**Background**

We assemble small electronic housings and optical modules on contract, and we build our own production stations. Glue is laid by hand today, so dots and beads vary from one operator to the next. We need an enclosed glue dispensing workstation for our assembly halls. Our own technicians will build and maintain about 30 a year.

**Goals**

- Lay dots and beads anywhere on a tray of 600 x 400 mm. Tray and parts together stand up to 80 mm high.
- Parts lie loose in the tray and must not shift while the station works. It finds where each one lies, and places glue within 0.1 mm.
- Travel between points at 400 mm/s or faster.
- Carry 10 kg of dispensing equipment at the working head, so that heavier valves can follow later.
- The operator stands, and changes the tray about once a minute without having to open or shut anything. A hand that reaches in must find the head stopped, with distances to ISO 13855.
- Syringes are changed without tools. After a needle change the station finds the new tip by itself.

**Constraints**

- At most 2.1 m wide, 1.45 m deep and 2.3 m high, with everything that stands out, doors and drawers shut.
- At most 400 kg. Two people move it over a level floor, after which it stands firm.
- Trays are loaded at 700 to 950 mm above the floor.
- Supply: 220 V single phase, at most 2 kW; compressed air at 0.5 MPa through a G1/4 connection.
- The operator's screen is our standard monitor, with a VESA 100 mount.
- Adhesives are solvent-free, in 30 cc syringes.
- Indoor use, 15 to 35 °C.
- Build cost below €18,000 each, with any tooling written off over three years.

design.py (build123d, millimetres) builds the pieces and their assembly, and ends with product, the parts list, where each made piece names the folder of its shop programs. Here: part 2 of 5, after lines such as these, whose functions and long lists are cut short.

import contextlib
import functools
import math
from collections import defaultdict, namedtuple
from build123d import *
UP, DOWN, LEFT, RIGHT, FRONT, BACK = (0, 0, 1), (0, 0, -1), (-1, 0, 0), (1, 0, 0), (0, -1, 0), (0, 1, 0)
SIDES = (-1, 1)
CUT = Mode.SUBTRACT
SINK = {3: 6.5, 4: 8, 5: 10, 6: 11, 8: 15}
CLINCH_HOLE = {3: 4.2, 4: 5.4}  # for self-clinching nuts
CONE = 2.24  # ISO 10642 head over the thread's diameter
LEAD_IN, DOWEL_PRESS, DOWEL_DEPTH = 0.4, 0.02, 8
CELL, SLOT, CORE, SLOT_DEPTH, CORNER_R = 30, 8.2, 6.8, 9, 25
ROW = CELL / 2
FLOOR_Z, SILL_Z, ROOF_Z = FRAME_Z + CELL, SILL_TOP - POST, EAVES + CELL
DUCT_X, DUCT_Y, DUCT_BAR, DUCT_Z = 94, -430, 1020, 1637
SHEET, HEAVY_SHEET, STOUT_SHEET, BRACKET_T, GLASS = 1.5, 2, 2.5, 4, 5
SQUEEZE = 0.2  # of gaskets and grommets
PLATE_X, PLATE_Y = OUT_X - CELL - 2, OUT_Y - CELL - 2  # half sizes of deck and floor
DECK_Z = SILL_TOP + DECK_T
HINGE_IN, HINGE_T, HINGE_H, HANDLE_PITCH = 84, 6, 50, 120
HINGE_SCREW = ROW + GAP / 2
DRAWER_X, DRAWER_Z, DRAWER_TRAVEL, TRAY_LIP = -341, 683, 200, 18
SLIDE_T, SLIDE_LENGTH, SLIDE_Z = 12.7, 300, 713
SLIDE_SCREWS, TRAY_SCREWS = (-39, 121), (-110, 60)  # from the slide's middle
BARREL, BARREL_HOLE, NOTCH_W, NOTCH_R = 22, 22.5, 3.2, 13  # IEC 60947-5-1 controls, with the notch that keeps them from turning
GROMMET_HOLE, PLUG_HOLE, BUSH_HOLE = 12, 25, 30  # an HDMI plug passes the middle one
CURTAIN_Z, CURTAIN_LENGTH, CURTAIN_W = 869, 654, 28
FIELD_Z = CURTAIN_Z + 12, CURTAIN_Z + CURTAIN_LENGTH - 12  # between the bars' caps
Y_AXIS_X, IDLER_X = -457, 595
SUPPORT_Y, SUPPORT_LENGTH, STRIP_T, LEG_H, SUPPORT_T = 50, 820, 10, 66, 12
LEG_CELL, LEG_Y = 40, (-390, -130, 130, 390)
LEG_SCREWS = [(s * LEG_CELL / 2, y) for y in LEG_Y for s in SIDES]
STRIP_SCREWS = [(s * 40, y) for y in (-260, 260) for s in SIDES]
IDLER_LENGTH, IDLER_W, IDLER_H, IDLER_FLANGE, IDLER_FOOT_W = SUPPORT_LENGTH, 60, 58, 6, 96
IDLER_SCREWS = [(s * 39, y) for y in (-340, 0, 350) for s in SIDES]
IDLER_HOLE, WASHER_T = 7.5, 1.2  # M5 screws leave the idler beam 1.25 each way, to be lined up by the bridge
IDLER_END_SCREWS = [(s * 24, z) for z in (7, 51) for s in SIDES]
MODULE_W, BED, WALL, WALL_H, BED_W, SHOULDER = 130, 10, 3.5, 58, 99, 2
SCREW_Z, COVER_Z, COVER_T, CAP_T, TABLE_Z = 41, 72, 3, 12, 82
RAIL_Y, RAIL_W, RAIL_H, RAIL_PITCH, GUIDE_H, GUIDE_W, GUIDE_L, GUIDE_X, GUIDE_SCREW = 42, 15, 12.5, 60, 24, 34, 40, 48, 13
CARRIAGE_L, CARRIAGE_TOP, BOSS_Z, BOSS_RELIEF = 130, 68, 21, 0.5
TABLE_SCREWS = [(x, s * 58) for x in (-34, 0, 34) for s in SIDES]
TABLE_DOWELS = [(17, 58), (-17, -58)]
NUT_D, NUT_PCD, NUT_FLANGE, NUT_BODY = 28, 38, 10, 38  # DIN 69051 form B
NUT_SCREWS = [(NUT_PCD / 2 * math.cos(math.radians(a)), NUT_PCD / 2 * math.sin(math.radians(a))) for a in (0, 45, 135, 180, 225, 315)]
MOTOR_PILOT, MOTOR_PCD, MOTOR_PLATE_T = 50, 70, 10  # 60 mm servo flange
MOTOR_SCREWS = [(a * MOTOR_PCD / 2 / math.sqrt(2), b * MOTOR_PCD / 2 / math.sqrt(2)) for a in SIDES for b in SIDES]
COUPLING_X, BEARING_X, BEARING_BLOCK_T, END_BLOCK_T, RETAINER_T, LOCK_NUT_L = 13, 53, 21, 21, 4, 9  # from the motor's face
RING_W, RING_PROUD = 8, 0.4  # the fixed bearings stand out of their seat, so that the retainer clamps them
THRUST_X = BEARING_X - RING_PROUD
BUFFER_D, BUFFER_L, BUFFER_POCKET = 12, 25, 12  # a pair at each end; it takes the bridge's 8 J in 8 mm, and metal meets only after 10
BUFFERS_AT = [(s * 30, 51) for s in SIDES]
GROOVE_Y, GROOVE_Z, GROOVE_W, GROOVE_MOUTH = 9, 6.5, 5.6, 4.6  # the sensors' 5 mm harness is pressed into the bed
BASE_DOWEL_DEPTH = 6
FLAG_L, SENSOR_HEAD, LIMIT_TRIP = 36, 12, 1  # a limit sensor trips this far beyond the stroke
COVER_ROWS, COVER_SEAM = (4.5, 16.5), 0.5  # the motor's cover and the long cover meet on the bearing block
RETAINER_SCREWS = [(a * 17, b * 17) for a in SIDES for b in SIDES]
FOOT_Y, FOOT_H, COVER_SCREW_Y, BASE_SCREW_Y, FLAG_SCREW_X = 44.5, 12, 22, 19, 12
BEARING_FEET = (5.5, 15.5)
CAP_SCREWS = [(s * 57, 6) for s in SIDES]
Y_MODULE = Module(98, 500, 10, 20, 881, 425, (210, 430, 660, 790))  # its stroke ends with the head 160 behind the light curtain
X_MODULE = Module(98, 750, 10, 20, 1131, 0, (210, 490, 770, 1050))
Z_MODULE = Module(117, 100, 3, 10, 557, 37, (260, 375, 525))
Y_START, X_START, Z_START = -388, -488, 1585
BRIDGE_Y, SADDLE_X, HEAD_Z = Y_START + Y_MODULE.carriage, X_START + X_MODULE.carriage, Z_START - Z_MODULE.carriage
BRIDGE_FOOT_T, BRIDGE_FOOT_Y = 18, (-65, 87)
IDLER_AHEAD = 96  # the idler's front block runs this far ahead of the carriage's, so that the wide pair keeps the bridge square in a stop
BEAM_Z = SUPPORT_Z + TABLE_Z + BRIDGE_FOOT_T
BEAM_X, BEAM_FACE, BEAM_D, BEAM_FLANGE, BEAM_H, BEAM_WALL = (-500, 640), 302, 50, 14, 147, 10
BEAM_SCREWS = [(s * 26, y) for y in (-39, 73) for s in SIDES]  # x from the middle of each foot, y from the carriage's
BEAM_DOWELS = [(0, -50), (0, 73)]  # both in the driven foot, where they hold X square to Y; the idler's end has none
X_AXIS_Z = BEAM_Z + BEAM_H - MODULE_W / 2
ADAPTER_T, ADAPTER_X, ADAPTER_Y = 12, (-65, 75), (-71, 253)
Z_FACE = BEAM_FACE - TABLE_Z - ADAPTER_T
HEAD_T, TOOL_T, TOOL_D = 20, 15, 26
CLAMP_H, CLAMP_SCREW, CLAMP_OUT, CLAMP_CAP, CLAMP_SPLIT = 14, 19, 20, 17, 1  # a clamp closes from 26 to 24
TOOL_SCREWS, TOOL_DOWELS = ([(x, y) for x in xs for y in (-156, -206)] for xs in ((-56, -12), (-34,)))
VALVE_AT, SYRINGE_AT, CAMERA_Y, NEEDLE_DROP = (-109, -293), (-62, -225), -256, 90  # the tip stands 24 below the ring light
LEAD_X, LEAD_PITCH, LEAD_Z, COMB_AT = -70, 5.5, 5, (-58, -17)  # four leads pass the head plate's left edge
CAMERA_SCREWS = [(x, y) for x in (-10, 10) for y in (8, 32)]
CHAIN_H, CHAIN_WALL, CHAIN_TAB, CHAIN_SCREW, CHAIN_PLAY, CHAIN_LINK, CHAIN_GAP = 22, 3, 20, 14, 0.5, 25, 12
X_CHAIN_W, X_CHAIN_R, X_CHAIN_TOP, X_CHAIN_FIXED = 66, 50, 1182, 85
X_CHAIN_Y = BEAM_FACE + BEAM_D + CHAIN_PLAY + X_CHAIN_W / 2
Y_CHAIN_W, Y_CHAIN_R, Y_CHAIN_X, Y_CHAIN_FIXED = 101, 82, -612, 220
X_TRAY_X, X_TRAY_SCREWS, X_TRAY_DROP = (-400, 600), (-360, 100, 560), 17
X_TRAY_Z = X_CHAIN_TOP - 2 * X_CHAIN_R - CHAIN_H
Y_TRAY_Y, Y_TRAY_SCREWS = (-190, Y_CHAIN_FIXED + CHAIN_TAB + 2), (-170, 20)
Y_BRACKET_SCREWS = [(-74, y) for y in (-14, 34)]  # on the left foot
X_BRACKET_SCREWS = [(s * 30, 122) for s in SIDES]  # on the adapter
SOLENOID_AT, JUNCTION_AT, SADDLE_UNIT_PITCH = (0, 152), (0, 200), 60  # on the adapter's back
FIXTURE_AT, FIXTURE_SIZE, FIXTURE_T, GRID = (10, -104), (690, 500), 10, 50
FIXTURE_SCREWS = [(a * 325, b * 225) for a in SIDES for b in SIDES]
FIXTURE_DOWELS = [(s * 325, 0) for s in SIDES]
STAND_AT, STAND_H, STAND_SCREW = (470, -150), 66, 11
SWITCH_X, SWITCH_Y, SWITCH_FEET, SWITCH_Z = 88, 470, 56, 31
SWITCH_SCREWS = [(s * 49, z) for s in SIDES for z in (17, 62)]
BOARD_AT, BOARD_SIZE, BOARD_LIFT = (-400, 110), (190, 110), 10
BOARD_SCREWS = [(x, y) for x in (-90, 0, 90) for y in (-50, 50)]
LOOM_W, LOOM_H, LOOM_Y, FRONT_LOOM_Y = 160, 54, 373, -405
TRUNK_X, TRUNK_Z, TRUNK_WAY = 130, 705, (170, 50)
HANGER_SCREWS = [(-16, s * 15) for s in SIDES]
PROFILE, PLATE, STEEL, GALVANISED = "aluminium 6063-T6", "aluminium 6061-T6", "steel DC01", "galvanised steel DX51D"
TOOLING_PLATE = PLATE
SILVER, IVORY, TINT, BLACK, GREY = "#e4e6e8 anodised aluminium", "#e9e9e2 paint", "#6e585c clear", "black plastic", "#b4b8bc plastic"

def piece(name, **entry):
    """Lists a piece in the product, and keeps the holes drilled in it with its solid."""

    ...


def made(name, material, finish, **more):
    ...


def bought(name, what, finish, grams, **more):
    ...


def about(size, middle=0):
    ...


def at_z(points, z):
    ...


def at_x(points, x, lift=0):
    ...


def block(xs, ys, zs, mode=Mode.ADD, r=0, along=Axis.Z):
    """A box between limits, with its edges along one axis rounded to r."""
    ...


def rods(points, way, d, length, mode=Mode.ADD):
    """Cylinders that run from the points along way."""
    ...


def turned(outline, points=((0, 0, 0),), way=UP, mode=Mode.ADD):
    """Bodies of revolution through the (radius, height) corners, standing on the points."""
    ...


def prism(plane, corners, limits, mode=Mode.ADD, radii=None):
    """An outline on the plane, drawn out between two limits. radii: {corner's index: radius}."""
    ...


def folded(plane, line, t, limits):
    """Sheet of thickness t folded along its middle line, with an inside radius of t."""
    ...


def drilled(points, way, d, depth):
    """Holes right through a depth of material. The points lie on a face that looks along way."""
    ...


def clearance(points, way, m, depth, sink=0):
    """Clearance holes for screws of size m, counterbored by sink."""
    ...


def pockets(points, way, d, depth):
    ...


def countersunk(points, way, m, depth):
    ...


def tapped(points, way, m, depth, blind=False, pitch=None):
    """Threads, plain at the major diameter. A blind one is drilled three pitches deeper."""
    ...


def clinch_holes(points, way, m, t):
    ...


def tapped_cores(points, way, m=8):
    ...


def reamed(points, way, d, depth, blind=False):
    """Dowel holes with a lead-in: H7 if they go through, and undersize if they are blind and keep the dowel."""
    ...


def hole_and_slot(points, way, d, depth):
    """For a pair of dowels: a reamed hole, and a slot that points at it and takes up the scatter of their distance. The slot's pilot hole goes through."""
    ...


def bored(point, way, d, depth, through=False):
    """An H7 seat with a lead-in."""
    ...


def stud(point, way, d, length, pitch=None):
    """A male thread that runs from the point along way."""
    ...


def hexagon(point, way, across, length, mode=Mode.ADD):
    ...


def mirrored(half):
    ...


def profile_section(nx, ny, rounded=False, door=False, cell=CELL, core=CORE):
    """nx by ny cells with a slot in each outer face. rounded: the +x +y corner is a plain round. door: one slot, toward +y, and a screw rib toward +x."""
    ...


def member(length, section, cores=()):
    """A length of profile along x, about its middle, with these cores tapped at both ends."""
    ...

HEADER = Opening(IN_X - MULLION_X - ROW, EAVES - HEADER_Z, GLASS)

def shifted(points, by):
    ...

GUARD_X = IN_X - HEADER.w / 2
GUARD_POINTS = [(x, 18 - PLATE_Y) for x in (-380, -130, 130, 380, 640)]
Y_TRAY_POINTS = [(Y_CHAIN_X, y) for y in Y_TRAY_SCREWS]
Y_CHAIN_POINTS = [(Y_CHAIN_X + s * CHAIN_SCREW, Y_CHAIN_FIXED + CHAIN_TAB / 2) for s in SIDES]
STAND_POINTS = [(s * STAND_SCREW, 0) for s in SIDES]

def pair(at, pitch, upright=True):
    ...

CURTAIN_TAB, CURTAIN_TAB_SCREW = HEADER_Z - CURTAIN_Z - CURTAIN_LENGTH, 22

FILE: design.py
@made("Curtain bracket", STEEL, "#f2f2f0 paint")
def make_curtain_bracket():  # one leg lies on the profile at z = 0, the other on the bar's end at x = 0
    t = HEAVY_SHEET
    with BuildPart() as p:
        folded(Plane.XZ, [(CURTAIN_TAB, t / 2), (t / 2, t / 2), (t / 2, 26)], t, about(24))
        clearance([(CURTAIN_TAB_SCREW, 0, t)], UP, 5, t)
        clearance([(t, 0, CURTAIN_W / 2 + 2)], RIGHT, 4, t)
    return p.part


@made("Front guard", STEEL, "black paint")
def make_front_guard():  # shuts the gap under the curtain's field; its origin lies on the deck's front edge, and its upper corners pass the curtain's leads
    t, top = HEAVY_SHEET, FIELD_Z[0] - DECK_Z
    with BuildPart() as p:
        folded(Plane.YZ, [(26, t / 2), (t / 2, t / 2), (t / 2, top - t / 2), (10, top - t / 2)], t, about(HEADER.w - 2))
        for s in SIDES:
            block((s * (HEADER.w / 2 - CURTAIN_W), s * HEADER.w / 2), (-1, 11), (top - 20, top + 1), CUT)
        clearance(at_z(shifted(GUARD_POINTS, (-GUARD_X, PLATE_Y)), t), UP, 5, t)
    return p.part


@made("Switch bracket", STEEL, "#b4b8bc paint")
def make_switch_bracket():  # its face lies at y = 0
    t = STOUT_SHEET
    with BuildPart() as p:
        folded(Plane.YZ, [(t / 2, 80), (t / 2, t / 2), (30, t / 2)], t, about(132))
        block(about(58), (0, t), about(34, SWITCH_Z), CUT, r=1, along=Axis.Y)
        clearance([(s * SWITCH_FEET, 18, t) for s in SIDES], UP, 5, t)
        clearance([(x, 0, z) for x, z in SWITCH_SCREWS], FRONT, 3, t)
    return p.part


@made("Duct hanger", STEEL, IVORY)
def make_duct_hanger():  # the right one, with the bar's end at x = 0 and the roof at z = 0
    t = HEAVY_SHEET
    with BuildPart() as p:
        folded(Plane.XZ, [(-28, -t / 2), (t / 2, -t / 2), (t / 2, DUCT_Z - ROOF_Z - 25)], t, about(50))
        clinch_holes(at_z(HANGER_SCREWS, 0), UP, 4, t)
        clearance([(t, 0, DUCT_Z - ROOF_Z)], RIGHT, 8, t)
    return p.part


# ---------------------------------------------------------------- gantry supports and bridge

def rail_holes(length):
    count = (length - 20) // RAIL_PITCH + 1
    return [RAIL_PITCH * (k - (count - 1) / 2) for k in range(count)]


@made("Support leg", PROFILE, SILVER)
def make_support_leg():
    with BuildPart() as p:
        extrude(profile_section(2, 1, cell=LEG_CELL, core=8.5), LEG_H, dir=UP)
        for z, way in ((0, DOWN), (LEG_H, UP)):
            tapped_cores([(s * LEG_CELL / 2, 0, z) for s in SIDES], way, 10)
    return p.part


@made("Foot strip", TOOLING_PLATE, SILVER)
def make_foot_strip():  # it lies upside down: its countersinks face the deck
    with BuildPart() as p:
        block(about(110), about(SUPPORT_LENGTH), (0, STRIP_T), r=2)
        countersunk(at_z(LEG_SCREWS, STRIP_T), UP, 10, STRIP_T)
        clearance(at_z(STRIP_SCREWS, STRIP_T), UP, 8, STRIP_T)
    return p.part


def support_plate(width, points, m, dowels=()):
    with BuildPart() as p:
        block(about(width), about(SUPPORT_LENGTH), (-SUPPORT_T, 0), r=2)
        countersunk(at_z(LEG_SCREWS, 0), UP, 10, SUPPORT_T)
        tapped(at_z(points, 0), UP, m, SUPPORT_T)
        if dowels:
            reamed(at_z(dowels, 0), UP, 6, BASE_DOWEL_DEPTH, blind=True)
    return p.part


@made("Y support plate", TOOLING_PLATE, SILVER)
def make_y_support_plate():
    screws, dowels = (shifted(across(points), (0, Y_START - SUPPORT_Y)) for points in (Y_MODULE.base_screws, Y_MODULE.dowels))
    return support_plate(MODULE_W, screws, 6, dowels)


@made("Idler support plate", TOOLING_PLATE, SILVER)
def make_idler_support_plate():
    return support_plate(100, IDLER_SCREWS, 5)


IDLER_RAIL, IDLER_RAIL_Y = Y_MODULE.rail + IDLER_AHEAD, Y_START + Y_MODULE.rail_x - IDLER_AHEAD / 2 - SUPPORT_Y


def idler_section():  # the rail lies against the shoulder on its top
    w, foot = IDLER_W / 2, IDLER_FOOT_W / 2
    with BuildSketch() as section:
        Polygon(*mirrored([(foot, 0), (foot, IDLER_FLANGE), (w, IDLER_FLANGE), (w, IDLER_H)]), align=None)
        with Locations((RAIL_W / 2, IDLER_H)):
            Rectangle(w - RAIL_W / 2, SHOULDER, align=Align.MIN)
        Polygon(*mirrored([(16, 6), (w - 6, 14), (w - 6, IDLER_H - 14), (w - 10, IDLER_H - BED)]), align=None, mode=CUT)
    return section.sketch


@made("Idler beam", PROFILE, SILVER)
def make_idler_beam():
    with BuildPart() as p:
        member(IDLER_LENGTH, idler_section())
        drilled([(y, x, IDLER_FLANGE) for x, y in IDLER_SCREWS], UP, IDLER_HOLE, IDLER_FLANGE)
        tapped([(IDLER_RAIL_Y + x, 0, IDLER_H) for x in rail_holes(IDLER_RAIL)], UP, 4, BED)
        for s in SIDES:
            tapped(at_x(IDLER_END_SCREWS, s * IDLER_LENGTH / 2), (s, 0, 0), 4, 10, blind=True)
    return p.part


@made("Idler end plate", "aluminium 5052-H32", SILVER)
def make_idler_end_plate():
    with BuildPart() as p:
        block(about(70), (1, IDLER_H + 2), (0, 5), r=2)
        countersunk(at_z(IDLER_END_SCREWS, 5), UP, 4, 5)
    return p.part


GUIDE_POINTS, IDLER_GUIDE_POINTS = ([(x, s * GUIDE_SCREW) for x in (-GUIDE_X - ahead, GUIDE_X) for s in SIDES] for ahead in (0, IDLER_AHEAD))
across = lambda points: [(-y, x) for x, y in points]  # from a module along y to the cabinet's directions


def bridge_foot(xs, ahead=0):
    block(xs, (BRIDGE_FOOT_Y[0] - ahead, BRIDGE_FOOT_Y[1]), (0, BRIDGE_FOOT_T), r=3)
    tapped(at_z(BEAM_SCREWS, BRIDGE_FOOT_T), UP, 6, BRIDGE_FOOT_T)


@made("Left bridge foot", PLATE, SILVER)
def make_left_bridge_foot():
    with BuildPart() as p:
        bridge_foot((-80, 66))
        reamed(at_z(BEAM_DOWELS, BRIDGE_FOOT_T), UP, 6, DOWEL_DEPTH, blind=True)
        clearance(at_z(across(TABLE_SCREWS), BRIDGE_FOOT_T), UP, 5, BRIDGE_FOOT_T, 8)
        hole_and_slot(at_z(across(TABLE_DOWELS), 0), DOWN, 5, BRIDGE_FOOT_T)
        tapped(at_z(Y_BRACKET_SCREWS, BRIDGE_FOOT_T), UP, 5, 10, blind=True)
    return p.part


@made("Right bridge foot", PLATE, SILVER)
def make_right_bridge_foot():
    with BuildPart() as p:
        bridge_foot((-36, 48), IDLER_AHEAD)
        clearance(at_z(across(IDLER_GUIDE_POINTS), BRIDGE_FOOT_T), UP, 4, BRIDGE_FOOT_T, 7)
    return p.part


BEAM_MIDDLE, BEAM_LENGTH = sum(BEAM_X) / 2, BEAM_X[1] - BEAM_X[0]
on_beam = lambda points, feet=(Y_AXIS_X, IDLER_X): [(foot + x - BEAM_MIDDLE, BRIDGE_Y + y - BEAM_FACE, BEAM_FLANGE) for foot in feet for x, y in points]
on_beam_face = lambda points: [(X_START + x - BEAM_MIDDLE, 0, X_AXIS_Z - BEAM_Z + y) for x, y in points]
on_adapter = lambda points: [(y, Z_START - x - X_AXIS_Z, ADAPTER_T) for x, y in points]


def beam_section():  # a box behind the X module, on a flange that runs forward under it
    with BuildSketch() as section:
        Polygon((-68, 0), (BEAM_D + 30, 0), (BEAM_D + 30, BEAM_FLANGE), (BEAM_D, BEAM_FLANGE), (BEAM_D, BEAM_H), (0, BEAM_H), (0, BEAM_FLANGE), (-68, BEAM_FLANGE), align=None)
        with Locations(((BEAM_WALL + BEAM_D - 6) / 2, BEAM_H / 2 + 1)):
            RectangleRounded(BEAM_D - BEAM_WALL - 6, BEAM_H - 14, 4, mode=CUT)
    return section.sketch


@made("Bridge beam", PROFILE, SILVER)
def make_bridge_beam():
    with BuildPart() as p:
        member(BEAM_LENGTH, beam_section())
        clearance(on_beam(BEAM_SCREWS), UP, 6, BEAM_FLANGE, 6.5)
        hole_and_slot([(x, y, 0) for x, y, _ in on_beam(BEAM_DOWELS, [Y_AXIS_X])], DOWN, 6, BEAM_FLANGE)
        tapped(on_beam_face(X_MODULE.base_screws), FRONT, 6, BEAM_WALL)
        reamed(on_beam_face(X_MODULE.dowels), FRONT, 6, BASE_DOWEL_DEPTH, blind=True)
        tapped([(x - BEAM_MIDDLE, BEAM_D, X_TRAY_Z - X_TRAY_DROP - BEAM_Z) for x in X_TRAY_SCREWS], BACK, 4, 6)
    return p.part


SADDLE_UNIT_POINTS = [q for at in (SOLENOID_AT, JUNCTION_AT) for q in pair(at, SADDLE_UNIT_PITCH, False)]


@made("Adapter plate", PLATE, SILVER)
def make_adapter_plate():  # joins the X carriage to the Z module
    with BuildPart() as p:
        block(ADAPTER_X, ADAPTER_Y, (0, ADAPTER_T), r=2)
        clearance(at_z(TABLE_SCREWS, ADAPTER_T), UP, 5, ADAPTER_T, 6)
        hole_and_slot(at_z(TABLE_DOWELS, 0), DOWN, 5, ADAPTER_T)
        tapped(on_adapter(Z_MODULE.base_screws), UP, 6, ADAPTER_T)
        reamed(on_adapter(Z_MODULE.dowels), UP, 6, BASE_DOWEL_DEPTH, blind=True)
        tapped(at_z(X_BRACKET_SCREWS + SADDLE_UNIT_POINTS, ADAPTER_T), UP, 4, ADAPTER_T)
    return p.part


# ---------------------------------------------------------------- linear modules

def base_section():
    w, bed = MODULE_W / 2, BED_W / 2
    with BuildSketch() as section:
        Polygon(*mirrored([(w, 0), (w, WALL_H), (w - WALL, WALL_H), (w - WALL, BED + SHOULDER), (bed, BED + SHOULDER), (bed, BED)]), align=None)
        fillet(section.vertices().group_by(Axis.Y)[-1], 1)
        with Locations((GROOVE_Y, 0)):
            Polygon(*mirrored([(GROOVE_W / 2, GROOVE_Z - 2.5), (GROOVE_W / 2, BED - 1.8), (GROOVE_MOUTH / 2, BED - 1), (GROOVE_MOUTH / 2, BED)]), align=None, mode=CUT)
    return section.sketch


def module_base(m):
    with BuildPart() as p:
        extrude(Plane.YZ * base_section(), m.length, dir=RIGHT)
        clearance(at_z(m.base_screws, BED), UP, 6, BED)
        hole_and_slot(at_z(m.dowels, BED), UP, 6, BED)
        tapped([(m.rail_x + x, s * RAIL_Y, BED) for x in rail_holes(m.rail) for s in SIDES], UP, 4, BED)
        tapped(at_z(m.block_screws, BED), UP, 5, BED)
        tapped([(x, 0, BED) for x in m.sensors], UP, 3, BED)
        for x, way in ((0, LEFT), (m.length, RIGHT)):
            tapped(at_x(CAP_SCREWS, x), way, 4, 10, blind=True)
    return p.part


def cover_section():
    with BuildSketch() as section:
        Polygon(*mirrored([(42, COVER_Z), (48.5, COVER_Z - 3), (50.5, COVER_Z - 3), (50.5, COVER_Z - 0.5), (43, COVER_Z + COVER_T)]), align=None)
        fillet(section.vertices().group_by(Axis.Y)[-1], 10)
    return section.sketch


def cover(start, end, screws):
    with BuildPart() as p:
        extrude(Plane.YZ.offset(start) * cover_section(), end - start, dir=RIGHT)
        countersunk(at_z(screws, COVER_Z + COVER_T), UP, 3, COVER_T)
    return p.part


def module_cover(m):
    return cover(m.seam + COVER_SEAM / 2, m.length, m.cover_screws)


def motor_cover(m):
    """It lifts off by itself, for changing the motor and the coupling."""
    return cover(0, m.seam - COVER_SEAM / 2, m.motor_cover_screws)


@made("Y base", PROFILE, SILVER)
def make_y_base():
    return module_base(Y_MODULE)


@made("X base", PROFILE, SILVER)
def make_x_base():
    return module_base(X_MODULE)


@made("Z base", PROFILE, SILVER)
def make_z_base():
    return module_base(Z_MODULE)


@made("Y cover", PROFILE, SILVER)
def make_y_cover():
    return module_cover(Y_MODULE)


@made("X cover", PROFILE, SILVER)
def make_x_cover():
    return module_cover(X_MODULE)


@made("Z cover", PROFILE, SILVER)
def make_z_cover():
    return module_cover(Z_MODULE)


@made("Motor cover", PROFILE, SILVER)
def make_motor_cover():  # for X and Y
    return motor_cover(X_MODULE)


@made("Z motor cover", PROFILE, SILVER)
def make_z_motor_cover():
    return motor_cover(Z_MODULE)


CARRIAGE_POINTS = [(x, s * RAIL_Y + y) for x, y in GUIDE_POINTS for s in SIDES]


@made("Carriage", PLATE, SILVER)
def make_carriage():  # its two raised faces pass the cover on either side; its boss lies against the guide blocks of one rail, and clears those of the other
    seat, end, boss = BED + GUIDE_H, CARRIAGE_L / 2, RAIL_Y - GUIDE_W / 2
    with BuildPart() as p:
        prism(Plane.YZ, mirrored([(60, seat), (60, WALL_H + 2), (64, WALL_H + 2), (64, CARRIAGE_TOP)]), (-end, end))
        block((-end, end), (-boss, boss - BOSS_RELIEF), (BOSS_Z, seat))
        for s in SIDES:
            block(about(82), (s * 52, s * 64), (CARRIAGE_TOP, TABLE_Z))
        drilled([(end, 0, SCREW_Z)], RIGHT, 20, CARRIAGE_L)
        bored((end, 0, SCREW_Z), RIGHT, NUT_D, NUT_BODY + 2)
        tapped(at_x(NUT_SCREWS, end, SCREW_Z), RIGHT, 5, 12, blind=True)
        pockets(at_x(BUFFERS_AT, -end), LEFT, BUFFER_D + 4, BUFFER_POCKET)
        clearance(at_z(CARRIAGE_POINTS, CARRIAGE_TOP), UP, 4, CARRIAGE_TOP - seat, 9)
        tapped(at_z(TABLE_SCREWS, TABLE_Z), UP, 5, 12, blind=True)
        reamed(at_z(TABLE_DOWELS, TABLE_Z), UP, 5, DOWEL_DEPTH, blind=True)
        tapped([(s * FLAG_SCREW_X, 0, BOSS_Z) for s in SIDES], DOWN, 3, 6, blind=True)
    return p.part


def cross_block(t, feet, cover_rows=()):
    """A block that stands across the bed between its shoulders, from x = 0 to t."""
    w = BED_W / 2 - 0.03
    outline = mirrored([(w, BED), (w, BED + FOOT_H), (36, BED + FOOT_H), (36, COVER_Z)])
    prism(Plane.YZ, outline, (0, t), radii={k: 4.2 for k, (y, z) in enumerate(outline) if abs(y) == 36})
    clearance([(x, s * FOOT_Y, BED + FOOT_H) for x in feet for s in SIDES], UP, 5, FOOT_H)
    for x in cover_rows:
        tapped([(x, s * COVER_SCREW_Y, COVER_Z) for s in SIDES], UP, 3, 7, blind=True)


@made("Motor plate", PLATE, SILVER)
def make_motor_plate():
    with BuildPart() as p:
        cross_block(MOTOR_PLATE_T, [MOTOR_PLATE_T / 2])
        bored((0, 0, SCREW_Z), LEFT, MOTOR_PILOT, MOTOR_PLATE_T, through=True)
        tapped(at_x(MOTOR_SCREWS, 0, SCREW_Z), LEFT, 4, MOTOR_PLATE_T)
        tapped([(MOTOR_PLATE_T / 2, 0, COVER_Z)], UP, 3, COVER_Z - SCREW_Z - MOTOR_PILOT / 2 + 0.5)
    return p.part


@made("Bearing block", PLATE, SILVER)
def make_bearing_block():  # seats a pair of 7001 bearings
    with BuildPart() as p:
        cross_block(BEARING_BLOCK_T, BEARING_FEET, COVER_ROWS)
        drilled([(0, 0, SCREW_Z)], LEFT, 23, BEARING_BLOCK_T)
        bored((0, 0, SCREW_Z), LEFT, 28, 2 * RING_W - RING_PROUD)
        tapped(at_x(RETAINER_SCREWS, 0, SCREW_Z), LEFT, 4, 10, blind=True)
        tapped(at_x(BUFFERS_AT, BEARING_BLOCK_T), RIGHT, 4, 8, blind=True)
    return p.part


@made("End block", PLATE, SILVER)
def make_end_block():  # seats the floating 6000 bearing
    with BuildPart() as p:
        cross_block(END_BLOCK_T, BEARING_FEET, [END_BLOCK_T / 2])
        bored((0, 0, SCREW_Z), LEFT, 26, END_BLOCK_T, through=True)
        tapped(at_x(BUFFERS_AT, 0), LEFT, 4, 8, blind=True)
    return p.part


@made("Bearing retainer", "stainless steel 304", "stainless steel")
def make_bearing_retainer():  # its screws lie flush, out of the way of the lock nut's spanner
    with BuildPart() as p:
        block(about(48), about(48), (0, RETAINER_T), r=6)
        drilled([(0, 0, RETAINER_T)], UP, 23, RETAINER_T)
        countersunk(at_z(RETAINER_SCREWS, RETAINER_T), UP, 4, RETAINER_T)
    return p.part


@made("Sensor flag", GALVANISED, "zinc steel")
def make_sensor_flag():  # passes 1.6 over the sensors
    with BuildPart() as p:
        block(about(FLAG_L), about(14), (0, HEAVY_SHEET), r=1.5)
        countersunk([(s * FLAG_SCREW_X, 0, HEAVY_SHEET) for s in SIDES], UP, 3, HEAVY_SHEET)
    return p.part


@made("End cap", "PA12", "#30343c plastic")
def make_end_cap():  # it meets the base at z = 0; y is the module's height
    w, h = MODULE_W / 2, COVER_Z + COVER_T + 1
    with BuildPart() as p:
        prism(Plane.XY, mirrored([(w, 0), (w, h)]), (0, CAP_T), radii={1: 16, 2: 16})
        fillet(p.edges().group_by(Axis.Z)[-1].filter_by(lambda e: e.center().Y > 1), 2.5)
        block(about(MODULE_W - 16), (14, h - 8), (0, CAP_T - 3), CUT, r=9)
        clearance(at_z(CAP_SCREWS, CAP_T), UP, 4, CAP_T, 4)
        block(about(GROOVE_W, -GROOVE_Y), (-GROOVE_W, GROOVE_Z + GROOVE_W / 2), (0, CAP_T), CUT, r=2.5)  # the harness leaves here
    return p.part


# ---------------------------------------------------------------- head and table

upright = lambda points: [(y, -x) for x, y in points]  # from the Z module to the head's directions
clamp_points = lambda at: pair(at, 2 * CLAMP_SCREW, False)


@made("Head plate", PLATE, SILVER)
def make_head_plate():
    with BuildPart() as p:
        prism(Plane.XY, [(-66, -241), (0, -241), (0, -53), (66, -53), (66, 74), (-66, 74)], (0, HEAD_T), radii={0: 2, 1: 2, 2: 5.5, 3: 2, 4: 2, 5: 2})
        clearance(at_z(upright(TABLE_SCREWS), HEAD_T), UP, 5, HEAD_T, 5)
        hole_and_slot(at_z(upright(TABLE_DOWELS), 0), DOWN, 5, HEAD_T)
        tapped(at_z(TOOL_SCREWS, HEAD_T), UP, 6, HEAD_T)
        reamed(at_z(TOOL_DOWELS, HEAD_T), UP, 5, DOWEL_DEPTH, blind=True)
        tapped([(*COMB_AT, HEAD_T)], UP, 4, 10, blind=True)
    return p.part


@made("Lead comb", "PA12", "#30343c plastic")
def make_lead_comb():  # the leads are pressed into it, and it takes their pull off the head's fittings
    (x, y), top = COMB_AT, HEAD_T + 3
    leads = [LEAD_X - LEAD_PITCH * k for k in range(4)]
    with BuildPart() as p:
        block((leads[-1] - 5, -66.3), (y - 10, y + 1), (0, top))
        block((-70, x + 6), (y - 10, y + 6), (HEAD_T, top))
        rods([(a, y - 10, LEAD_Z) for a in leads], BACK, 4, 11, CUT)
        for a in leads:
            block(about(3.2, a), (y - 10, y + 1), (0, LEAD_Z), CUT)
        clearance([(x, y, top)], UP, 4, 3)
    return p.part


@made("Tool plate", PLATE, SILVER)
def make_tool_plate():
    with BuildPart() as p:
        prism(Plane.XY, [(-140, -301), (-78, -301), (-78, -241), (-2, -241), (-2, -146), (-140, -146)], (0, TOOL_T), radii={0: 2, 1: 2, 2: 5.5, 3: 2, 4: 2, 5: 2})
        countersunk(at_z(TOOL_SCREWS, TOOL_T), UP, 6, TOOL_T)
        hole_and_slot(at_z(TOOL_DOWELS, 0), DOWN, 5, TOOL_T)
        countersunk(at_z(clamp_points(VALVE_AT) + clamp_points(SYRINGE_AT), 0), DOWN, 4, TOOL_T)
        clearance(at_z(shifted(CAMERA_SCREWS, (VALVE_AT[0], CAMERA_Y)), TOOL_T), UP, 3, TOOL_T, 3)
    return p.part


def clamp_half(height, holes):
    """Half of a split clamp: the bore's axis is y, and the half stands off the split."""
    with BuildPart() as p:
        block(about(50), about(CLAMP_H), (CLAMP_SPLIT, height))
        rods([(0, -CLAMP_H / 2, 0)], BACK, TOOL_D, CLAMP_H, CUT)
        holes(at_z(clamp_points((0, 0)), height), UP, 4, height - CLAMP_SPLIT)
    return p.part


@made("Clamp seat", PLATE, SILVER)
def make_clamp_seat():
    return clamp_half(CLAMP_OUT, tapped)


@made("Clamp cap", PLATE, SILVER)
def make_clamp_cap():
    return clamp_half(CLAMP_CAP, clearance)


@made("Fixture plate", TOOLING_PLATE, SILVER)
def make_fixture_plate():  # M6 on a 50 mm grid
    with BuildPart() as p:
        block(about(FIXTURE_SIZE[0]), about(FIXTURE_SIZE[1]), (0, FIXTURE_T), r=4)
        tapped([(GRID * i, GRID * j, FIXTURE_T) for j in range(-4, 5) for i in range(-6, 7)], UP, 6, FIXTURE_T)
        countersunk(at_z(FIXTURE_SCREWS, FIXTURE_T), UP, 6, FIXTURE_T)
        hole_and_slot(at_z(FIXTURE_DOWELS, FIXTURE_T), UP, 6, FIXTURE_T)
    return p.part


@made("Sensor stand", PLATE, SILVER)
def make_sensor_stand():
    with BuildPart() as p:
        block(about(40), about(30), (0, STAND_H), r=2)
        tapped(at_z(STAND_POINTS, 0), DOWN, 6, 15, blind=True)
        tapped(at_z(STAND_POINTS, STAND_H), UP, 4, 10, blind=True)
    return p.part


# ---------------------------------------------------------------- trays and brackets of the energy chains

X_CHAIN_POINTS = [(X_CHAIN_FIXED - CHAIN_TAB / 2, X_CHAIN_Y + s * CHAIN_SCREW) for s in SIDES]
X_TRAY_ORIGIN = (0, BEAM_FACE + BEAM_D, X_TRAY_Z)
X_ARM = X_CHAIN_Y - Z_FACE - ADAPTER_T
X_TRAY_NUTS = shifted(X_CHAIN_POINTS, (0, -X_TRAY_ORIGIN[1]))


@made("X chain tray", GALVANISED, "zinc steel")
def make_x_chain_tray():  # the beam's back lies at y = 0 and the chain on z = 0
    t = HEAVY_SHEET
    lip = X_CHAIN_W + 2 * CHAIN_PLAY + t / 2
    with BuildPart() as p:
        folded(Plane.YZ, [(t / 2, -30), (t / 2, -t / 2), (lip, -t / 2), (lip, 20)], t, X_TRAY_X)
        clearance([(x, t, -X_TRAY_DROP) for x in X_TRAY_SCREWS], BACK, 4, t)
        clinch_holes(at_z(X_TRAY_NUTS, 0), UP, 4, t)
    return p.part


@made("Y chain tray", GALVANISED, "zinc steel")
def make_y_chain_tray():
    t = HEAVY_SHEET
    w = Y_CHAIN_W / 2 + CHAIN_PLAY + t / 2
    with BuildPart() as p:
        folded(Plane.XZ, [(-w, 22), (-w, t / 2), (w, t / 2), (w, 22)], t, (-Y_TRAY_Y[1], -Y_TRAY_Y[0]))
        countersunk(at_z(shifted(Y_TRAY_POINTS, (-Y_CHAIN_X, 0)), t), UP, 3, t)
        clearance(at_z(shifted(Y_CHAIN_POINTS, (-Y_CHAIN_X, 0)), t), UP, 4, t)
    return p.part


@made("X chain bracket", "mild steel S235", "zinc steel")
def make_x_chain_bracket():  # the adapter's back lies at y = 0 and the chain under z = 0
    t = BRACKET_T
    with BuildPart() as p:
        folded(Plane.YZ, [(t / 2, 38), (t / 2, t / 2), (X_ARM + X_CHAIN_W / 2, t / 2)], t, about(76))
        clearance([(x, t, X_AXIS_Z + y - X_CHAIN_TOP) for x, y in X_BRACKET_SCREWS], BACK, 4, t)
        tapped([(-CHAIN_TAB / 2, X_ARM + s * CHAIN_SCREW, t) for s in SIDES], UP, 4, t)
    return p.part


@made("Y chain bracket", "mild steel S235", "zinc steel")
def make_y_chain_bracket():  # it lies on the left bridge foot
    t = BRACKET_T
    with BuildPart() as p:
        prism(Plane.XY, [(-206, -6), (-90, -24), (-65, -24), (-65, 44), (-90, 44), (-206, 26)], (0, t), radii=dict.fromkeys(range(6), 4))
        clearance(at_z(Y_BRACKET_SCREWS, t), UP, 5, t)
        tapped([(Y_CHAIN_X - Y_AXIS_X + s * CHAIN_SCREW, CHAIN_TAB / 2, t) for s in SIDES], UP, 4, t)
    return p.part


@made("Interface board", "FR4", "green")
def make_interface_board():  # optocouplers part the motion card from the 24 V inputs and loads
    with BuildPart() as p:
        block(about(BOARD_SIZE[0]), about(BOARD_SIZE[1]), (0, 1.6))
        drilled(at_z(BOARD_SCREWS, 1.6), UP, 3.2, 1.6)
    return p.part


# ---------------------------------------------------------------- bought: fasteners and frame fittings

CAP, BUTTON, FLAT = ("Cap screw", "ISO4762"), ("Button screw", "ISO7380"), ("Countersunk screw", "ISO10642")
CAP_HEAD, BUTTON_HEAD = {3: 5.5, 4: 7, 5: 8.5, 6: 10, 8: 13}, {3: 5.7, 4: 7.6, 5: 9.5, 6: 10.5, 8: 14}
KEY = {3: 2, 4: 2.5, 5: 3, 6: 4, 8: 5, 10: 6}
SHORT_SCREW, PATCH = 12, " with a thread lock patch"  # polyamide, DIN 267-28: it needs no cure, and bears being undone for service
GUIDE_SCREWS = [(4, 16), (4, 30), (5, 20), (6, 25)]  # cap screws that hold the guides and the bridge square by friction; in the guide blocks they are tightened to 4 N m

@functools.cache
def screw(kind, m, length):
    """The piece function of one size of socket screw. Short ones clamp sheet and stretch too little to stay tight, so they are bought patched."""
    lock = PATCH if length <= max(SHORT_SCREW, 2 * m) else ""
    grade, finish = (" class 12.9 zinc flake", "zinc steel") if kind is CAP and (m, length) in GUIDE_SCREWS else ("", "stainless steel")

    @piece(f"{kind[0]} M{m}x{length}", bought=f"{kind[1]} M{m}x{length}{grade}{lock}", finish=finish)
    def make_screw():
        r = m / 2
        if kind is CAP:
            head = [(r, 0), (CAP_HEAD[m] / 2, 0), (CAP_HEAD[m] / 2, m), (0, m)]
        elif kind is BUTTON:
            w = BUTTON_HEAD[m] / 2
            head = [(r, 0), (w, 0), (0.9 * w, 0.22 * m), (0.42 * w, 0.55 * m), (0, 0.55 * m)]
        else:
            head = [(r, r - CONE * r), (CONE * r, 0), (0, 0)]
        with BuildPart() as p:
            turned([(0, -length), (r, -length), *head])
            hexagon((0, 0, head[-1][1]), DOWN, KEY[m] * (1.25 if kind is CAP else 1), 0.4 * m, CUT)
        return p.part

    return make_screw


def dowel(d, length):
    with BuildPart() as p:
        rods([(0, 0, 0)], UP, d, length)
        chamfer(p.edges().filter_by(GeomType.CIRCLE), 0.5)
    return p.part


@piece("Dowel 5x16", bought="ISO2338 5x16")
def make_dowel_5x16():
    return dowel(5, 16)


@piece("Dowel 6x16", bought="ISO2338 6x16")
def make_dowel_6x16():
    return dowel(6, 16)


@bought("Large washer", "large washer ISO 7093 for M5", "stainless steel", 1.5)
def make_large_washer():
    return ring([(2.65, 0), (7.5, 0), (7.5, WASHER_T), (2.65, WASHER_T)])


@bought("Thumb screw", "knurled thumb screw DIN 653 M4x25", "stainless steel", 8)
def make_thumb_screw():
    with BuildPart() as p:
        turned([(0, 0), (7.6, 0), (8, 0.4), (8, 3.1), (7.6, 3.5), (0, 3.5)])
        stud((0, 0, 0), DOWN, 4, 25)
    return p.part


def hammer_nut(m, sprung=False):
    """It drops into the slot and turns across it. The profile's face lies at z = 0. A spring on its back bears on the slot's floor, and keeps it where it is put."""
    with BuildPart() as p:
        rods([(0, 0, -0.7)], DOWN, 7.8, 5.8)
        if sprung:
            turned([(3.1, -SLOT_DEPTH), (3.7, -SLOT_DEPTH), (3.7, -6.5), (3.1, -6.5)])
        block(about(14), about(7.9), (-4.7, -2.2))
        tapped([(0, 0, -0.7)], UP, m, 5.8)
    return p.part


@bought("Hammer nut M4", "serrated earthing hammer nut M4 for an 8 mm slot", "zinc steel", 2)
def make_hammer_nut_m4():
    return hammer_nut(4)


@bought("Hammer nut M5", "spring-loaded hammer nut M5 for an 8 mm slot", "zinc steel", 2)
def make_hammer_nut_m5():
    return hammer_nut(5, sprung=True)


@bought("Hammer nut M6", "hammer nut M6 for an 8 mm slot", "zinc steel", 2)
def make_hammer_nut_m6():
    return hammer_nut(6)


def clinch_nut(m, d, height):
    """The sheet's back lies at z = 0. The sheet flows into the shank's knurl and groove."""
    with BuildPart() as p:
        rods([(0, 0, 0)], UP, d, height)
        rods([(0, 0, 0)], DOWN, CLINCH_HOLE[m] + 0.08, 1.4)
        tapped([(0, 0, height)], UP, m, height + 1.4)
    return p.part


@bought("Clinch nut M3", "self-clinching nut M3, knurled, for sheet from 1.4 mm", "zinc steel", 0.4)
def make_clinch_nut_m3():
    return clinch_nut(3, 6.3, 1.5)


@bought("Clinch nut M4", "self-clinching nut M4, knurled, for sheet from 1.4 mm", "zinc steel", 0.7)
def make_clinch_nut_m4():
    return clinch_nut(4, 7.9, 2)


def hex_nut(m, across, height):
    with BuildPart() as p:
        hexagon((0, 0, 0), UP, across, height)
        rods([(0, 0, 0)], UP, m, height, CUT)
    return p.part


@piece("Foot lock nut", bought="ISO4035 M16")
def make_foot_lock_nut():
    return hex_nut(16, 24, 8)


@piece("Caster lock nut", bought="ISO4032 M12")
def make_caster_lock_nut():
    return hex_nut(12, 18, 10.8)


@piece("Earth nut", bought="ISO4032 M4")
def make_earth_nut():
    return hex_nut(4, 7, 3.2)


@bought("Ring nut", "ring nut M22x1", "zinc steel", 6)
def make_ring_nut():
    with BuildPart() as p:
        hexagon((0, 0, 0), UP, 26, 5)
        tapped([(0, 0, 5)], UP, BARREL, 5, pitch=1)
    return p.part


FOOT, CASTER, HINGE, SLIDE = "levelling foot M16 with a 100 mm pad, 8 kN", "heavy-duty swivel castor 75 mm with an M12 stem, 160 kg", "zinc hinge 56 x 50 for 30 mm profile", "ball drawer slide 300 mm, 20 kg, with a 15 N hold-in detent"
CASTER_TRAIL, CASTER_AXLE = 28, -57.5



@bought("Foot pad", FOOT, "#2e3036 plastic", 150)
def make_foot_pad():
    with BuildPart() as p:
        turned([(0, 0), (50, 0), (50, 9), (47, 14), (26, 25), (22, 29), (0, 29)])
    return p.part


@bought("Foot stem", FOOT, "zinc steel", 260)
def make_foot_stem():
    with BuildPart() as p:
        turned([(0, 29), (19, 29), (19, 32), (12, 35), (0, 35)])
        hexagon((0, 0, 35), UP, 22, 10)
        stud((0, 0, 45), UP, 16, 95)
    return p.part


@bought("Caster stem", CASTER, "zinc steel", 90)
def make_caster_stem():
    with BuildPart() as p:
        hexagon((0, 0, 0), DOWN, 30, 7)
        turned([(0, -7), (5, -7), (5, -16.05), (9, -16.05), (9, -18), (0, -18)])
        stud((0, 0, 0), UP, 12, 22)
    return p.part


@bought("Caster fork", CASTER, "zinc steel", 200)
def make_caster_fork():
    with BuildPart() as p:
        turned([(5.05, -7.05), (22, -7.05), (26, -11), (26, -16), (5.05, -16)])
        for limits in ((13, 16), (-16, -13)):
            prism(Plane.XZ, [(-19, -16), (CASTER_TRAIL - 8, CASTER_AXLE - 12), (CASTER_TRAIL + 16, CASTER_AXLE - 12), (CASTER_TRAIL + 16, CASTER_AXLE + 20), (19, -16)], limits, radii={1: 12, 2: 12})
        rods([(CASTER_TRAIL, -16, CASTER_AXLE)], BACK, 8, 32)
        for s in SIDES:
            hexagon((CASTER_TRAIL, s * 16, CASTER_AXLE), (0, s, 0), 13, 4)
    return p.part


@bought("Caster wheel", CASTER, "black rubber", 140)
def make_caster_wheel():
    with BuildPart() as p:
        turned([(4.05, -12.9), (10, -12.9), (12, -9), (26, -9), (28, -12), (34, -12), (37.5, -8), (37.5, 8), (34, 12), (28, 12), (26, 9), (12, 9), (10, 12.9), (4.05, 12.9)])
    return p.part


@bought("Corner cap", "round corner cap for 30 mm profile, push-in with barbs", "#4a4a4e plastic", 12, material="TPE")
def make_corner_cap():
    with BuildPart() as p:
        block(about(CELL), about(CELL), (0, CELL))
        tip = Vector(ROW, ROW, CELL)
        fillet([e for e in p.edges() if e.distance_to(tip) < 0.1], CORNER_R)
        rods([(0, 0, 0)], DOWN, CORE - 0.2, 15)
        turned([(0, -3), (CORE / 2 - 0.1, -3), (CORE / 2 + 0.3, 0), (0, 0)], [(0, 0, -z) for z in (4, 8, 12)])
    return p.part


@bought("Hole plug", "ribbed plug for a 15 mm hole", "#ecece6 plastic", 1, material="TPE")
def make_hole_plug():
    r = SINK[8] / 2
    with BuildPart() as p:
        turned([(0, 1.2), (r, 1.2), (r + 1, 0), (r + 0.3, 0), (r + 0.3, -8), (r - 0.5, -10), (r - 2, -10), (r - 2, -1), (0, -1)])
    return p.part


GUSSET_SCREW = 18


@bought("Gusset", "die-cast corner bracket 28 x 28 for 30 mm profile", "aluminium", 16)
def make_gusset():  # its legs lie on x = 0 and z = 0
    with BuildPart() as p:
        prism(Plane.XZ, [(0, 0), (28, 0), (28, 4), (4, 28), (0, 28)], about(20))
        block((4, 28), about(14), (4, 28), CUT)
        clearance([(GUSSET_SCREW, 0, 4)], UP, 5, 4)
        clearance([(4, 0, GUSSET_SCREW)], RIGHT, 5, 4)
    return p.part


def grommet(hole):
    r, wall = hole / 2, 2
    free = r + wall * SQUEEZE
    with BuildPart() as p:
        turned([(r - wall, -6), (free, -6), (free, 0), (r + 4, 0), (r + 4, 3), (r + 1, 6), (r - wall, 6)])
    return p.part


@bought("Grommet", "rubber grommet for a 12 mm hole", "black rubber", 2, material="rubber EPDM")
def make_grommet():
    return grommet(GROMMET_HOLE)


@bought("Large grommet", "rubber grommet for a 30 mm hole", "black rubber", 4, material="rubber EPDM")
def make_large_grommet():
    return grommet(BUSH_HOLE)


@bought("Split grommet", "slit rubber grommet for a 25 mm hole, for leads with moulded plugs", "black rubber", 3, material="rubber EPDM")
def make_split_grommet():
    return grommet(PLUG_HOLE)


@bought("Edge grommet", "rubber edge grommet for a 170 x 50 opening", "black rubber", 20, material="rubber EPDM")
def make_edge_grommet():
    with BuildPart() as p:
        for more, zs, mode in ((2 * SQUEEZE, (-6, 0), Mode.ADD), (4, (0, 3), Mode.ADD), (-2, (-6, 3), CUT)):
            block(*(about(size + 2 * more) for size in TRUNK_WAY), zs, mode, r=10 + more)
    return p.part


CLIP_EYE = 8  # from the face that it sticks on


@bought("Cable clip", "self-adhesive cable tie mount 20 x 20 with its tie", "#e8e8e4 plastic", 2, material="PA6")
def make_cable_clip():  # the cable runs along x
    with BuildPart() as p:
        block(about(20), about(20), (0, 3), r=2)
        rods([(-2, 0, CLIP_EYE)], RIGHT, 11, 4)
        rods([(-2, 0, CLIP_EYE)], RIGHT, 8, 4, CUT)
    return p.part


@bought("Loom hanger", "cable bundle hanger 160 x 54, one screw", GREY, 45, material="PA6")
def make_loom_hanger():
    with BuildPart() as p:
        block(about(20), about(LOOM_W + 8), (0, LOOM_H + 8), r=8, along=Axis.X)
        block(about(20), about(LOOM_W), (4, LOOM_H + 4), CUT, r=4, along=Axis.X)
        block(about(20), about(12), (4, LOOM_H + 8), CUT)
        clearance([(0, 0, 4)], UP, 5, 4)
    return p.part


def hinge_leaf(side, knuckles):
    """The pin stands along y, one leaf's thickness off the mounting face."""
    block((side * 5.8, side * 28), about(HINGE_H), (0, HINGE_T), r=2)
    for ys in knuckles:
        block((0, side * 8), ys, (0.5, HINGE_T))
        rods([(0, ys[0], HINGE_T)], BACK, 11, ys[1] - ys[0])
    countersunk([(side * HINGE_SCREW, s * ROW, HINGE_T) for s in SIDES], UP, 5, HINGE_T)


@bought("Hinge frame leaf", HINGE, "black paint", 45)
def make_hinge_frame_leaf():
    with BuildPart() as p:
        hinge_leaf(-1, [(-HINGE_H / 2, -12), (12, HINGE_H / 2)])
        rods([(0, -12, HINGE_T)], BACK, 5, 24)
    return p.part


@bought("Hinge door leaf", HINGE, "black paint", 40)
def make_hinge_door_leaf():
    with BuildPart() as p:
        hinge_leaf(1, [(-11.95, 11.95)])
        rods([(0, -12, HINGE_T)], BACK, 5.1, 24, CUT)
    return p.part


@bought("Door handle", "aluminium bow handle, 120 mm centres", "#f2f3f4 anodised aluminium", 55)
def make_door_handle():
    with BuildPart() as p:
        prism(Plane.YZ, mirrored([(42, 24), (47, 0), (72, 0), (72, 4), (51, 4), (46, 28)]), about(22), radii={0: 4, 5: 7, 6: 7, 11: 4})
        clearance([(0, y, 4) for y in about(HANDLE_PITCH)], UP, 5, 4)
    return p.part


@bought("Floor catch", "magnetic door catch, floor fixing, 40 N", "#e8e8e4 plastic", 25)
def make_floor_catch():
    with BuildPart() as p:
        block(about(40), (-14, 12), (0, 22), r=2)
        clearance([(0, 0, 22)], UP, 5, 22, 20)
    return p.part


@bought("Top catch", "magnetic door catch, face fixing, 40 N", "#e8e8e4 plastic", 25)
def make_top_catch():
    with BuildPart() as p:
        block(about(34), (-36, 12), (0, 14), r=8)
        block(about(34), (-36, -15), (0, 1), CUT)
        clearance([(0, 0, 14)], UP, 5, 14, 10)
    return p.part


@bought("Catch plate", "self-adhesive steel strike for a magnetic catch", "zinc steel", 4)
def make_catch_plate():
    with BuildPart() as p:
        block(about(30), about(18), (0, 1), r=2)
    return p.part


@bought("Slide channel", SLIDE, "zinc steel", 200)
def make_slide_channel():
    with BuildPart() as p:
        block((0, 10), about(SLIDE_LENGTH), about(35))
        block((4, 8.5), about(SLIDE_LENGTH), about(25), CUT)
        block((8.5, 10), about(SLIDE_LENGTH), about(20), CUT)
        block((2, 4), (130 - DRAWER_TRAVEL, 140), (5, 10), CUT)
        tapped([(0, y, 0) for y in SLIDE_SCREWS], LEFT, 4, 4)
    return p.part


@bought("Slide runner", SLIDE, "zinc steel", 130)
def make_slide_runner():
    with BuildPart() as p:
        block((4.05, 8.45), about(SLIDE_LENGTH), about(24.9))
        block((8.45, SLIDE_T), about(SLIDE_LENGTH), about(18))
        block((2.2, 4.05), (130, 140), (5.3, 9.7))
        tapped([(SLIDE_T, y, 0) for y in TRAY_SCREWS], RIGHT, 4, SLIDE_T - 4.05)
    return p.part


# ---------------------------------------------------------------- bought: the drives

GUIDE, THRUST_BEARING = "linear guide size 15, rail with short preloaded blocks and end seals", "angular contact ball bearing 7001 12x28x8"
RAIL_SECTION = mirrored([(7.5, 0), (7.5, 6), (6, 7.2), (6, 8.8), (7.5, 10), (7.5, RAIL_H)])
RAIL_ROOM = mirrored([(7.53, 0), (7.53, 6.03), (6.03, 7.23), (6.03, 8.77), (7.53, 9.97), (7.53, RAIL_H + 0.03)])


def guide_rail(length):
    with BuildPart() as p:
        prism(Plane.YZ, RAIL_SECTION, about(length))
        clearance([(x, 0, RAIL_H) for x in rail_holes(length)], UP, 4, RAIL_H, 5.3)
    return p.part


@bought("Y rail", GUIDE, "steel", 840)
def make_y_rail():
    return guide_rail(Y_MODULE.rail)


@bought("Idler rail", GUIDE, "steel", 960)
def make_idler_rail():
    return guide_rail(IDLER_RAIL)


@bought("X rail", GUIDE, "steel", 1150)
def make_x_rail():
    return guide_rail(X_MODULE.rail)


@bought("Z rail", GUIDE, "steel", 320)
def make_z_rail():
    return guide_rail(Z_MODULE.rail)


@bought("Guide block", GUIDE, "steel", 90)
def make_guide_block():
    with BuildPart() as p:
        block(about(24), about(GUIDE_W), (4.5, GUIDE_H))
        block(about(GUIDE_L), about(GUIDE_W - 1), (5, GUIDE_H - 1))
        prism(Plane.YZ, RAIL_ROOM, about(GUIDE_L), CUT)
        tapped([(0, s * GUIDE_SCREW, GUIDE_H) for s in SIDES], UP, 4, 7, blind=True)
    return p.part


def screw_set(m):
    return f"ball screw 16 x {m.lead} C5 with a preloaded flange nut and machined ends"


def ball_screw(m):
    """From the motor's face: coupling end, lock nut thread, fixed journal, track, floating journal with its circlip groove."""
    start, thread, shoulder, far = COUPLING_X + 18, THRUST_X - LOCK_NUT_L - 0.2, THRUST_X + 2 * RING_W, m.end - m.motor + 3
    with BuildPart() as p:
        turned([(0, start), (4.5, start), (5, start + 0.5), (5, thread), (6, thread), (6, shoulder), (8, shoulder), (8, far), (5, far), (5, far + 8), (4.8, far + 8), (4.8, far + 9.1), (5, far + 9.1), (5, far + 11.5), (4.5, far + 12), (0, far + 12)], way=RIGHT)
        stud((thread, 0, 0), RIGHT, 12, 10, pitch=1)
    return p.part


def ball_nut():
    with BuildPart() as p:
        turned([(8.05, -NUT_BODY), (13.5, -NUT_BODY), (NUT_D / 2 - 0.01, 0.5 - NUT_BODY), (NUT_D / 2 - 0.01, 0), (24, 0), (24, NUT_FLANGE), (8.05, NUT_FLANGE)], way=RIGHT)
        block((-NUT_BODY, NUT_FLANGE), about(50), about(40), Mode.INTERSECT)
        clearance(at_x(NUT_SCREWS, NUT_FLANGE), RIGHT, 5, NUT_FLANGE)
    return p.part


@bought("Y ball screw", screw_set(Y_MODULE), "steel", 1060)
def make_y_ball_screw():
    return ball_screw(Y_MODULE)


@bought("X ball screw", screw_set(X_MODULE), "steel", 1420)
def make_x_ball_screw():
    return ball_screw(X_MODULE)


@bought("Z ball screw", screw_set(Z_MODULE), "steel", 440)
def make_z_ball_screw():
    return ball_screw(Z_MODULE)


@bought("Ball nut lead 20", screw_set(X_MODULE), "steel", 210)
def make_ball_nut_lead_20():
    return ball_nut()


@bought("Ball nut lead 10", screw_set(Z_MODULE), "steel", 210)
def make_ball_nut_lead_10():
    return ball_nut()


def ring(outline):
    with BuildPart() as p:
        turned(outline)
    return p.part


def outer_ring(bore, outside, groove):
    return ring([(bore / 2, 0.3), (outside / 2 - 2.4, 0.3), (outside / 2 - 2.4, 0), (outside / 2, 0), (outside / 2, 8), (outside / 2 - 2.4, 8), (outside / 2 - 2.4, 7.7), (bore / 2, 7.7), *groove])


@bought("Thrust bearing inner", THRUST_BEARING, "steel", 8)
def make_thrust_bearing_inner():
    return ring([(6, 0), (8.5, 0), (8.5, 2.5), (10, 4), (8.5, 5.5), (8.5, 8), (6, 8)])


@bought("Thrust bearing outer", THRUST_BEARING, "steel", 15)
def make_thrust_bearing_outer():
    return outer_ring(17.06, 28, [(8.53, 5.5), (10.03, 4), (8.53, 2.5)])


@piece("End bearing inner", bought="BEARING 6000")
def make_end_bearing_inner():
    return ring([(5, 0), (7.55, 0), (7.55, 3.4), (6.95, 4), (7.55, 4.6), (7.55, 8), (5, 8)])


@piece("End bearing outer", bought="BEARING 6000")
def make_end_bearing_outer():
    return outer_ring(15.16, 26, [(7.58, 4.6), (6.98, 4), (7.58, 3.4)])


@bought("Circlip", "circlip DIN 471 10x1", "blackened steel", 0.6, flexible=True)
def make_circlip():
    with BuildPart() as p:
        turned([(4.8, 0), (7, 0), (7, 1), (4.8, 1)])
        block((0, 8), about(2), (0, 1), CUT)
    return p.part


@bought("Screw lock nut", "precision lock nut M12x1, 17 mm hexagon, with a thread-locking insert", "blackened steel", 9)
def make_screw_lock_nut():  # its collar passes the retainer, and its hexagon stands clear of it
    with BuildPart() as p:
        rods([(0, 0, 0)], UP, 17, RETAINER_T)
        hexagon((0, 0, RETAINER_T), UP, 17, LOCK_NUT_L - RETAINER_T)
        tapped([(0, 0, LOCK_NUT_L)], UP, 12, LOCK_NUT_L, pitch=1)
    return p.part


@bought("Coupling", "disc coupling 32 x 30 with clamp hubs, bores 14 and 10, 6 N m", "aluminium", 55)
def make_coupling():
    with BuildPart() as p:
        turned([(7, 0), (16, 0), (16, 12), (14, 12), (14, 18), (16, 18), (16, 30), (5, 30), (5, 17.5), (7, 17.5)])
        for zs in ((0, 12), (18, 30)):
            block((0, 17), about(1), zs, CUT)
    return p.part


SERVO_400, SERVO_200 = "AC servo motor 400 W 220 V, 1.27 N m, 3000 rpm, 17 bit encoder", "AC servo motor 200 W 220 V, 0.64 N m, 3000 rpm, 17 bit encoder, 24 V spring-applied brake"
SERVO_400_LENGTH, SERVO_200_LENGTH = 97, 116
POWER_PLUG, ENCODER_PLUG, PLUG_Y = 34, 14, 41  # from the flange, from the tail, from the axis


def stator(length):
    with BuildPart() as p:
        block((-length, 0), about(60), about(60), r=4, along=Axis.X)
        for y, z in MOTOR_SCREWS:
            block((-length, -8), about(14, y * 1.07), about(14, z * 1.07), CUT, r=4, along=Axis.X)
        rods([(0, 0, 0)], RIGHT, MOTOR_PILOT - 0.02, 3)
        for x in (-POWER_PLUG, ENCODER_PLUG - length):
            block(about(20, x), (30, PLUG_Y), about(24))
        turned([(0, -65), (15.05, -65), (15.05, -14.95), (7.05, -14.95), (7.05, 3), (0, 3)], way=RIGHT, mode=CUT)
        clearance(at_x(MOTOR_SCREWS, -8), LEFT, 4, 8)
    return p.part


def rotor():
    with BuildPart() as p:
        turned([(0, -64.95), (15, -64.95), (15, -15), (7, -15), (7, 29.5), (6.5, 30), (0, 30)], way=RIGHT)
    return p.part


@bought("Servo 400 W stator", SERVO_400, "black paint", 900)
def make_servo_400_w_stator():
    return stator(SERVO_400_LENGTH)


@bought("Servo 400 W rotor", SERVO_400, "steel", 300)
def make_servo_400_w_rotor():
    return rotor()


@bought("Servo 200 W stator", SERVO_200, "black paint", 1080)
def make_servo_200_w_stator():
    return stator(SERVO_200_LENGTH)


@bought("Servo 200 W rotor", SERVO_200, "steel", 220)
def make_servo_200_w_rotor():
    return rotor()


@bought("End buffer", "urethane buffer 12 x 25, 90 Shore A, with an M4 stud", "#d9a441 plastic", 5)
def make_end_buffer():
    with BuildPart() as p:
        turned([(0, 0), (BUFFER_D / 2, 0), (BUFFER_D / 2, BUFFER_L - 1), (BUFFER_D / 2 - 1, BUFFER_L), (0, BUFFER_L)])
        stud((0, 0, 0), DOWN, 4, 6)
    return p.part


@bought("Axis sensor", "flat inductive proximity sensor 24 V 15 mA, 2.5 mm range", "#d8c030 plastic", 10)
def make_axis_sensor():
    with BuildPart() as p:
        block((-6, SENSOR_HEAD + 5), about(8), (0, 7.4))
        clearance([(0, 0, 7.4)], UP, 3, 7.4, 3.2)
    return p.part


def chain_loop(r):
    """From the fixed end link to the middle of the bend: the gap and a whole number of links."""
    return CHAIN_GAP + CHAIN_LINK * round(1.5 * r / CHAIN_LINK)


def chain_bend(w, r):
    middle, top = CHAIN_H / 2, 2 * r + CHAIN_H / 2
    start, loop = CHAIN_GAP, chain_loop(r)
    with BuildPart() as p:
        with BuildLine() as path:
            Line((start, 0, middle), (loop, 0, middle))
            ThreePointArc((loop, 0, middle), (loop + r, 0, middle + r), (loop, 0, top))
            Line((loop, 0, top), (loop - CHAIN_TAB, 0, top))
        with BuildSketch(Plane.YZ.offset(start)) as section, Locations((0, middle)):
            RectangleRounded(w, CHAIN_H, 2)
            Rectangle(w - 2 * CHAIN_WALL, CHAIN_H - 2 * CHAIN_WALL, mode=CUT)
        sweep(section.sketch, path.line)
        count = round(math.pi * r / CHAIN_LINK)
        links = [Pos(start + CHAIN_LINK * (k + 0.5), 0, middle) for k in range((loop - start) // CHAIN_LINK)]
        links += [Pos(loop, 0, middle + r) * Rot(0, 180 * (k + 0.5) / count, 0) * Pos(0, 0, r) for k in range(count)]
        with Locations(*links):
            Box(12, w - 2 * CHAIN_WALL - 2, CHAIN_H + 2, mode=CUT)
    return p.part


def chain_end(w):
    with BuildPart() as p:
        block((-CHAIN_TAB, 0), about(w), (0, CHAIN_H), r=2, along=Axis.X)
        block((-CHAIN_TAB, 0), about(w - 2 * CHAIN_WALL), (CHAIN_WALL, CHAIN_H), CUT)
        countersunk(CHAIN_END_POINTS, UP, 4, CHAIN_WALL)
    return p.part


CHAIN_END_POINTS = [(-CHAIN_TAB / 2, s * CHAIN_SCREW, CHAIN_WALL) for s in SIDES]


@bought("X energy chain", "energy chain 66 x 22, R50", "#1c1c24 plastic", 150, material="PA6")
def make_x_energy_chain():
    return chain_bend(X_CHAIN_W, X_CHAIN_R)


@bought("Y energy chain", "energy chain 101 x 22, R82", "#1c1c24 plastic", 260, material="PA6")
def make_y_energy_chain():
    return chain_bend(Y_CHAIN_W, Y_CHAIN_R)
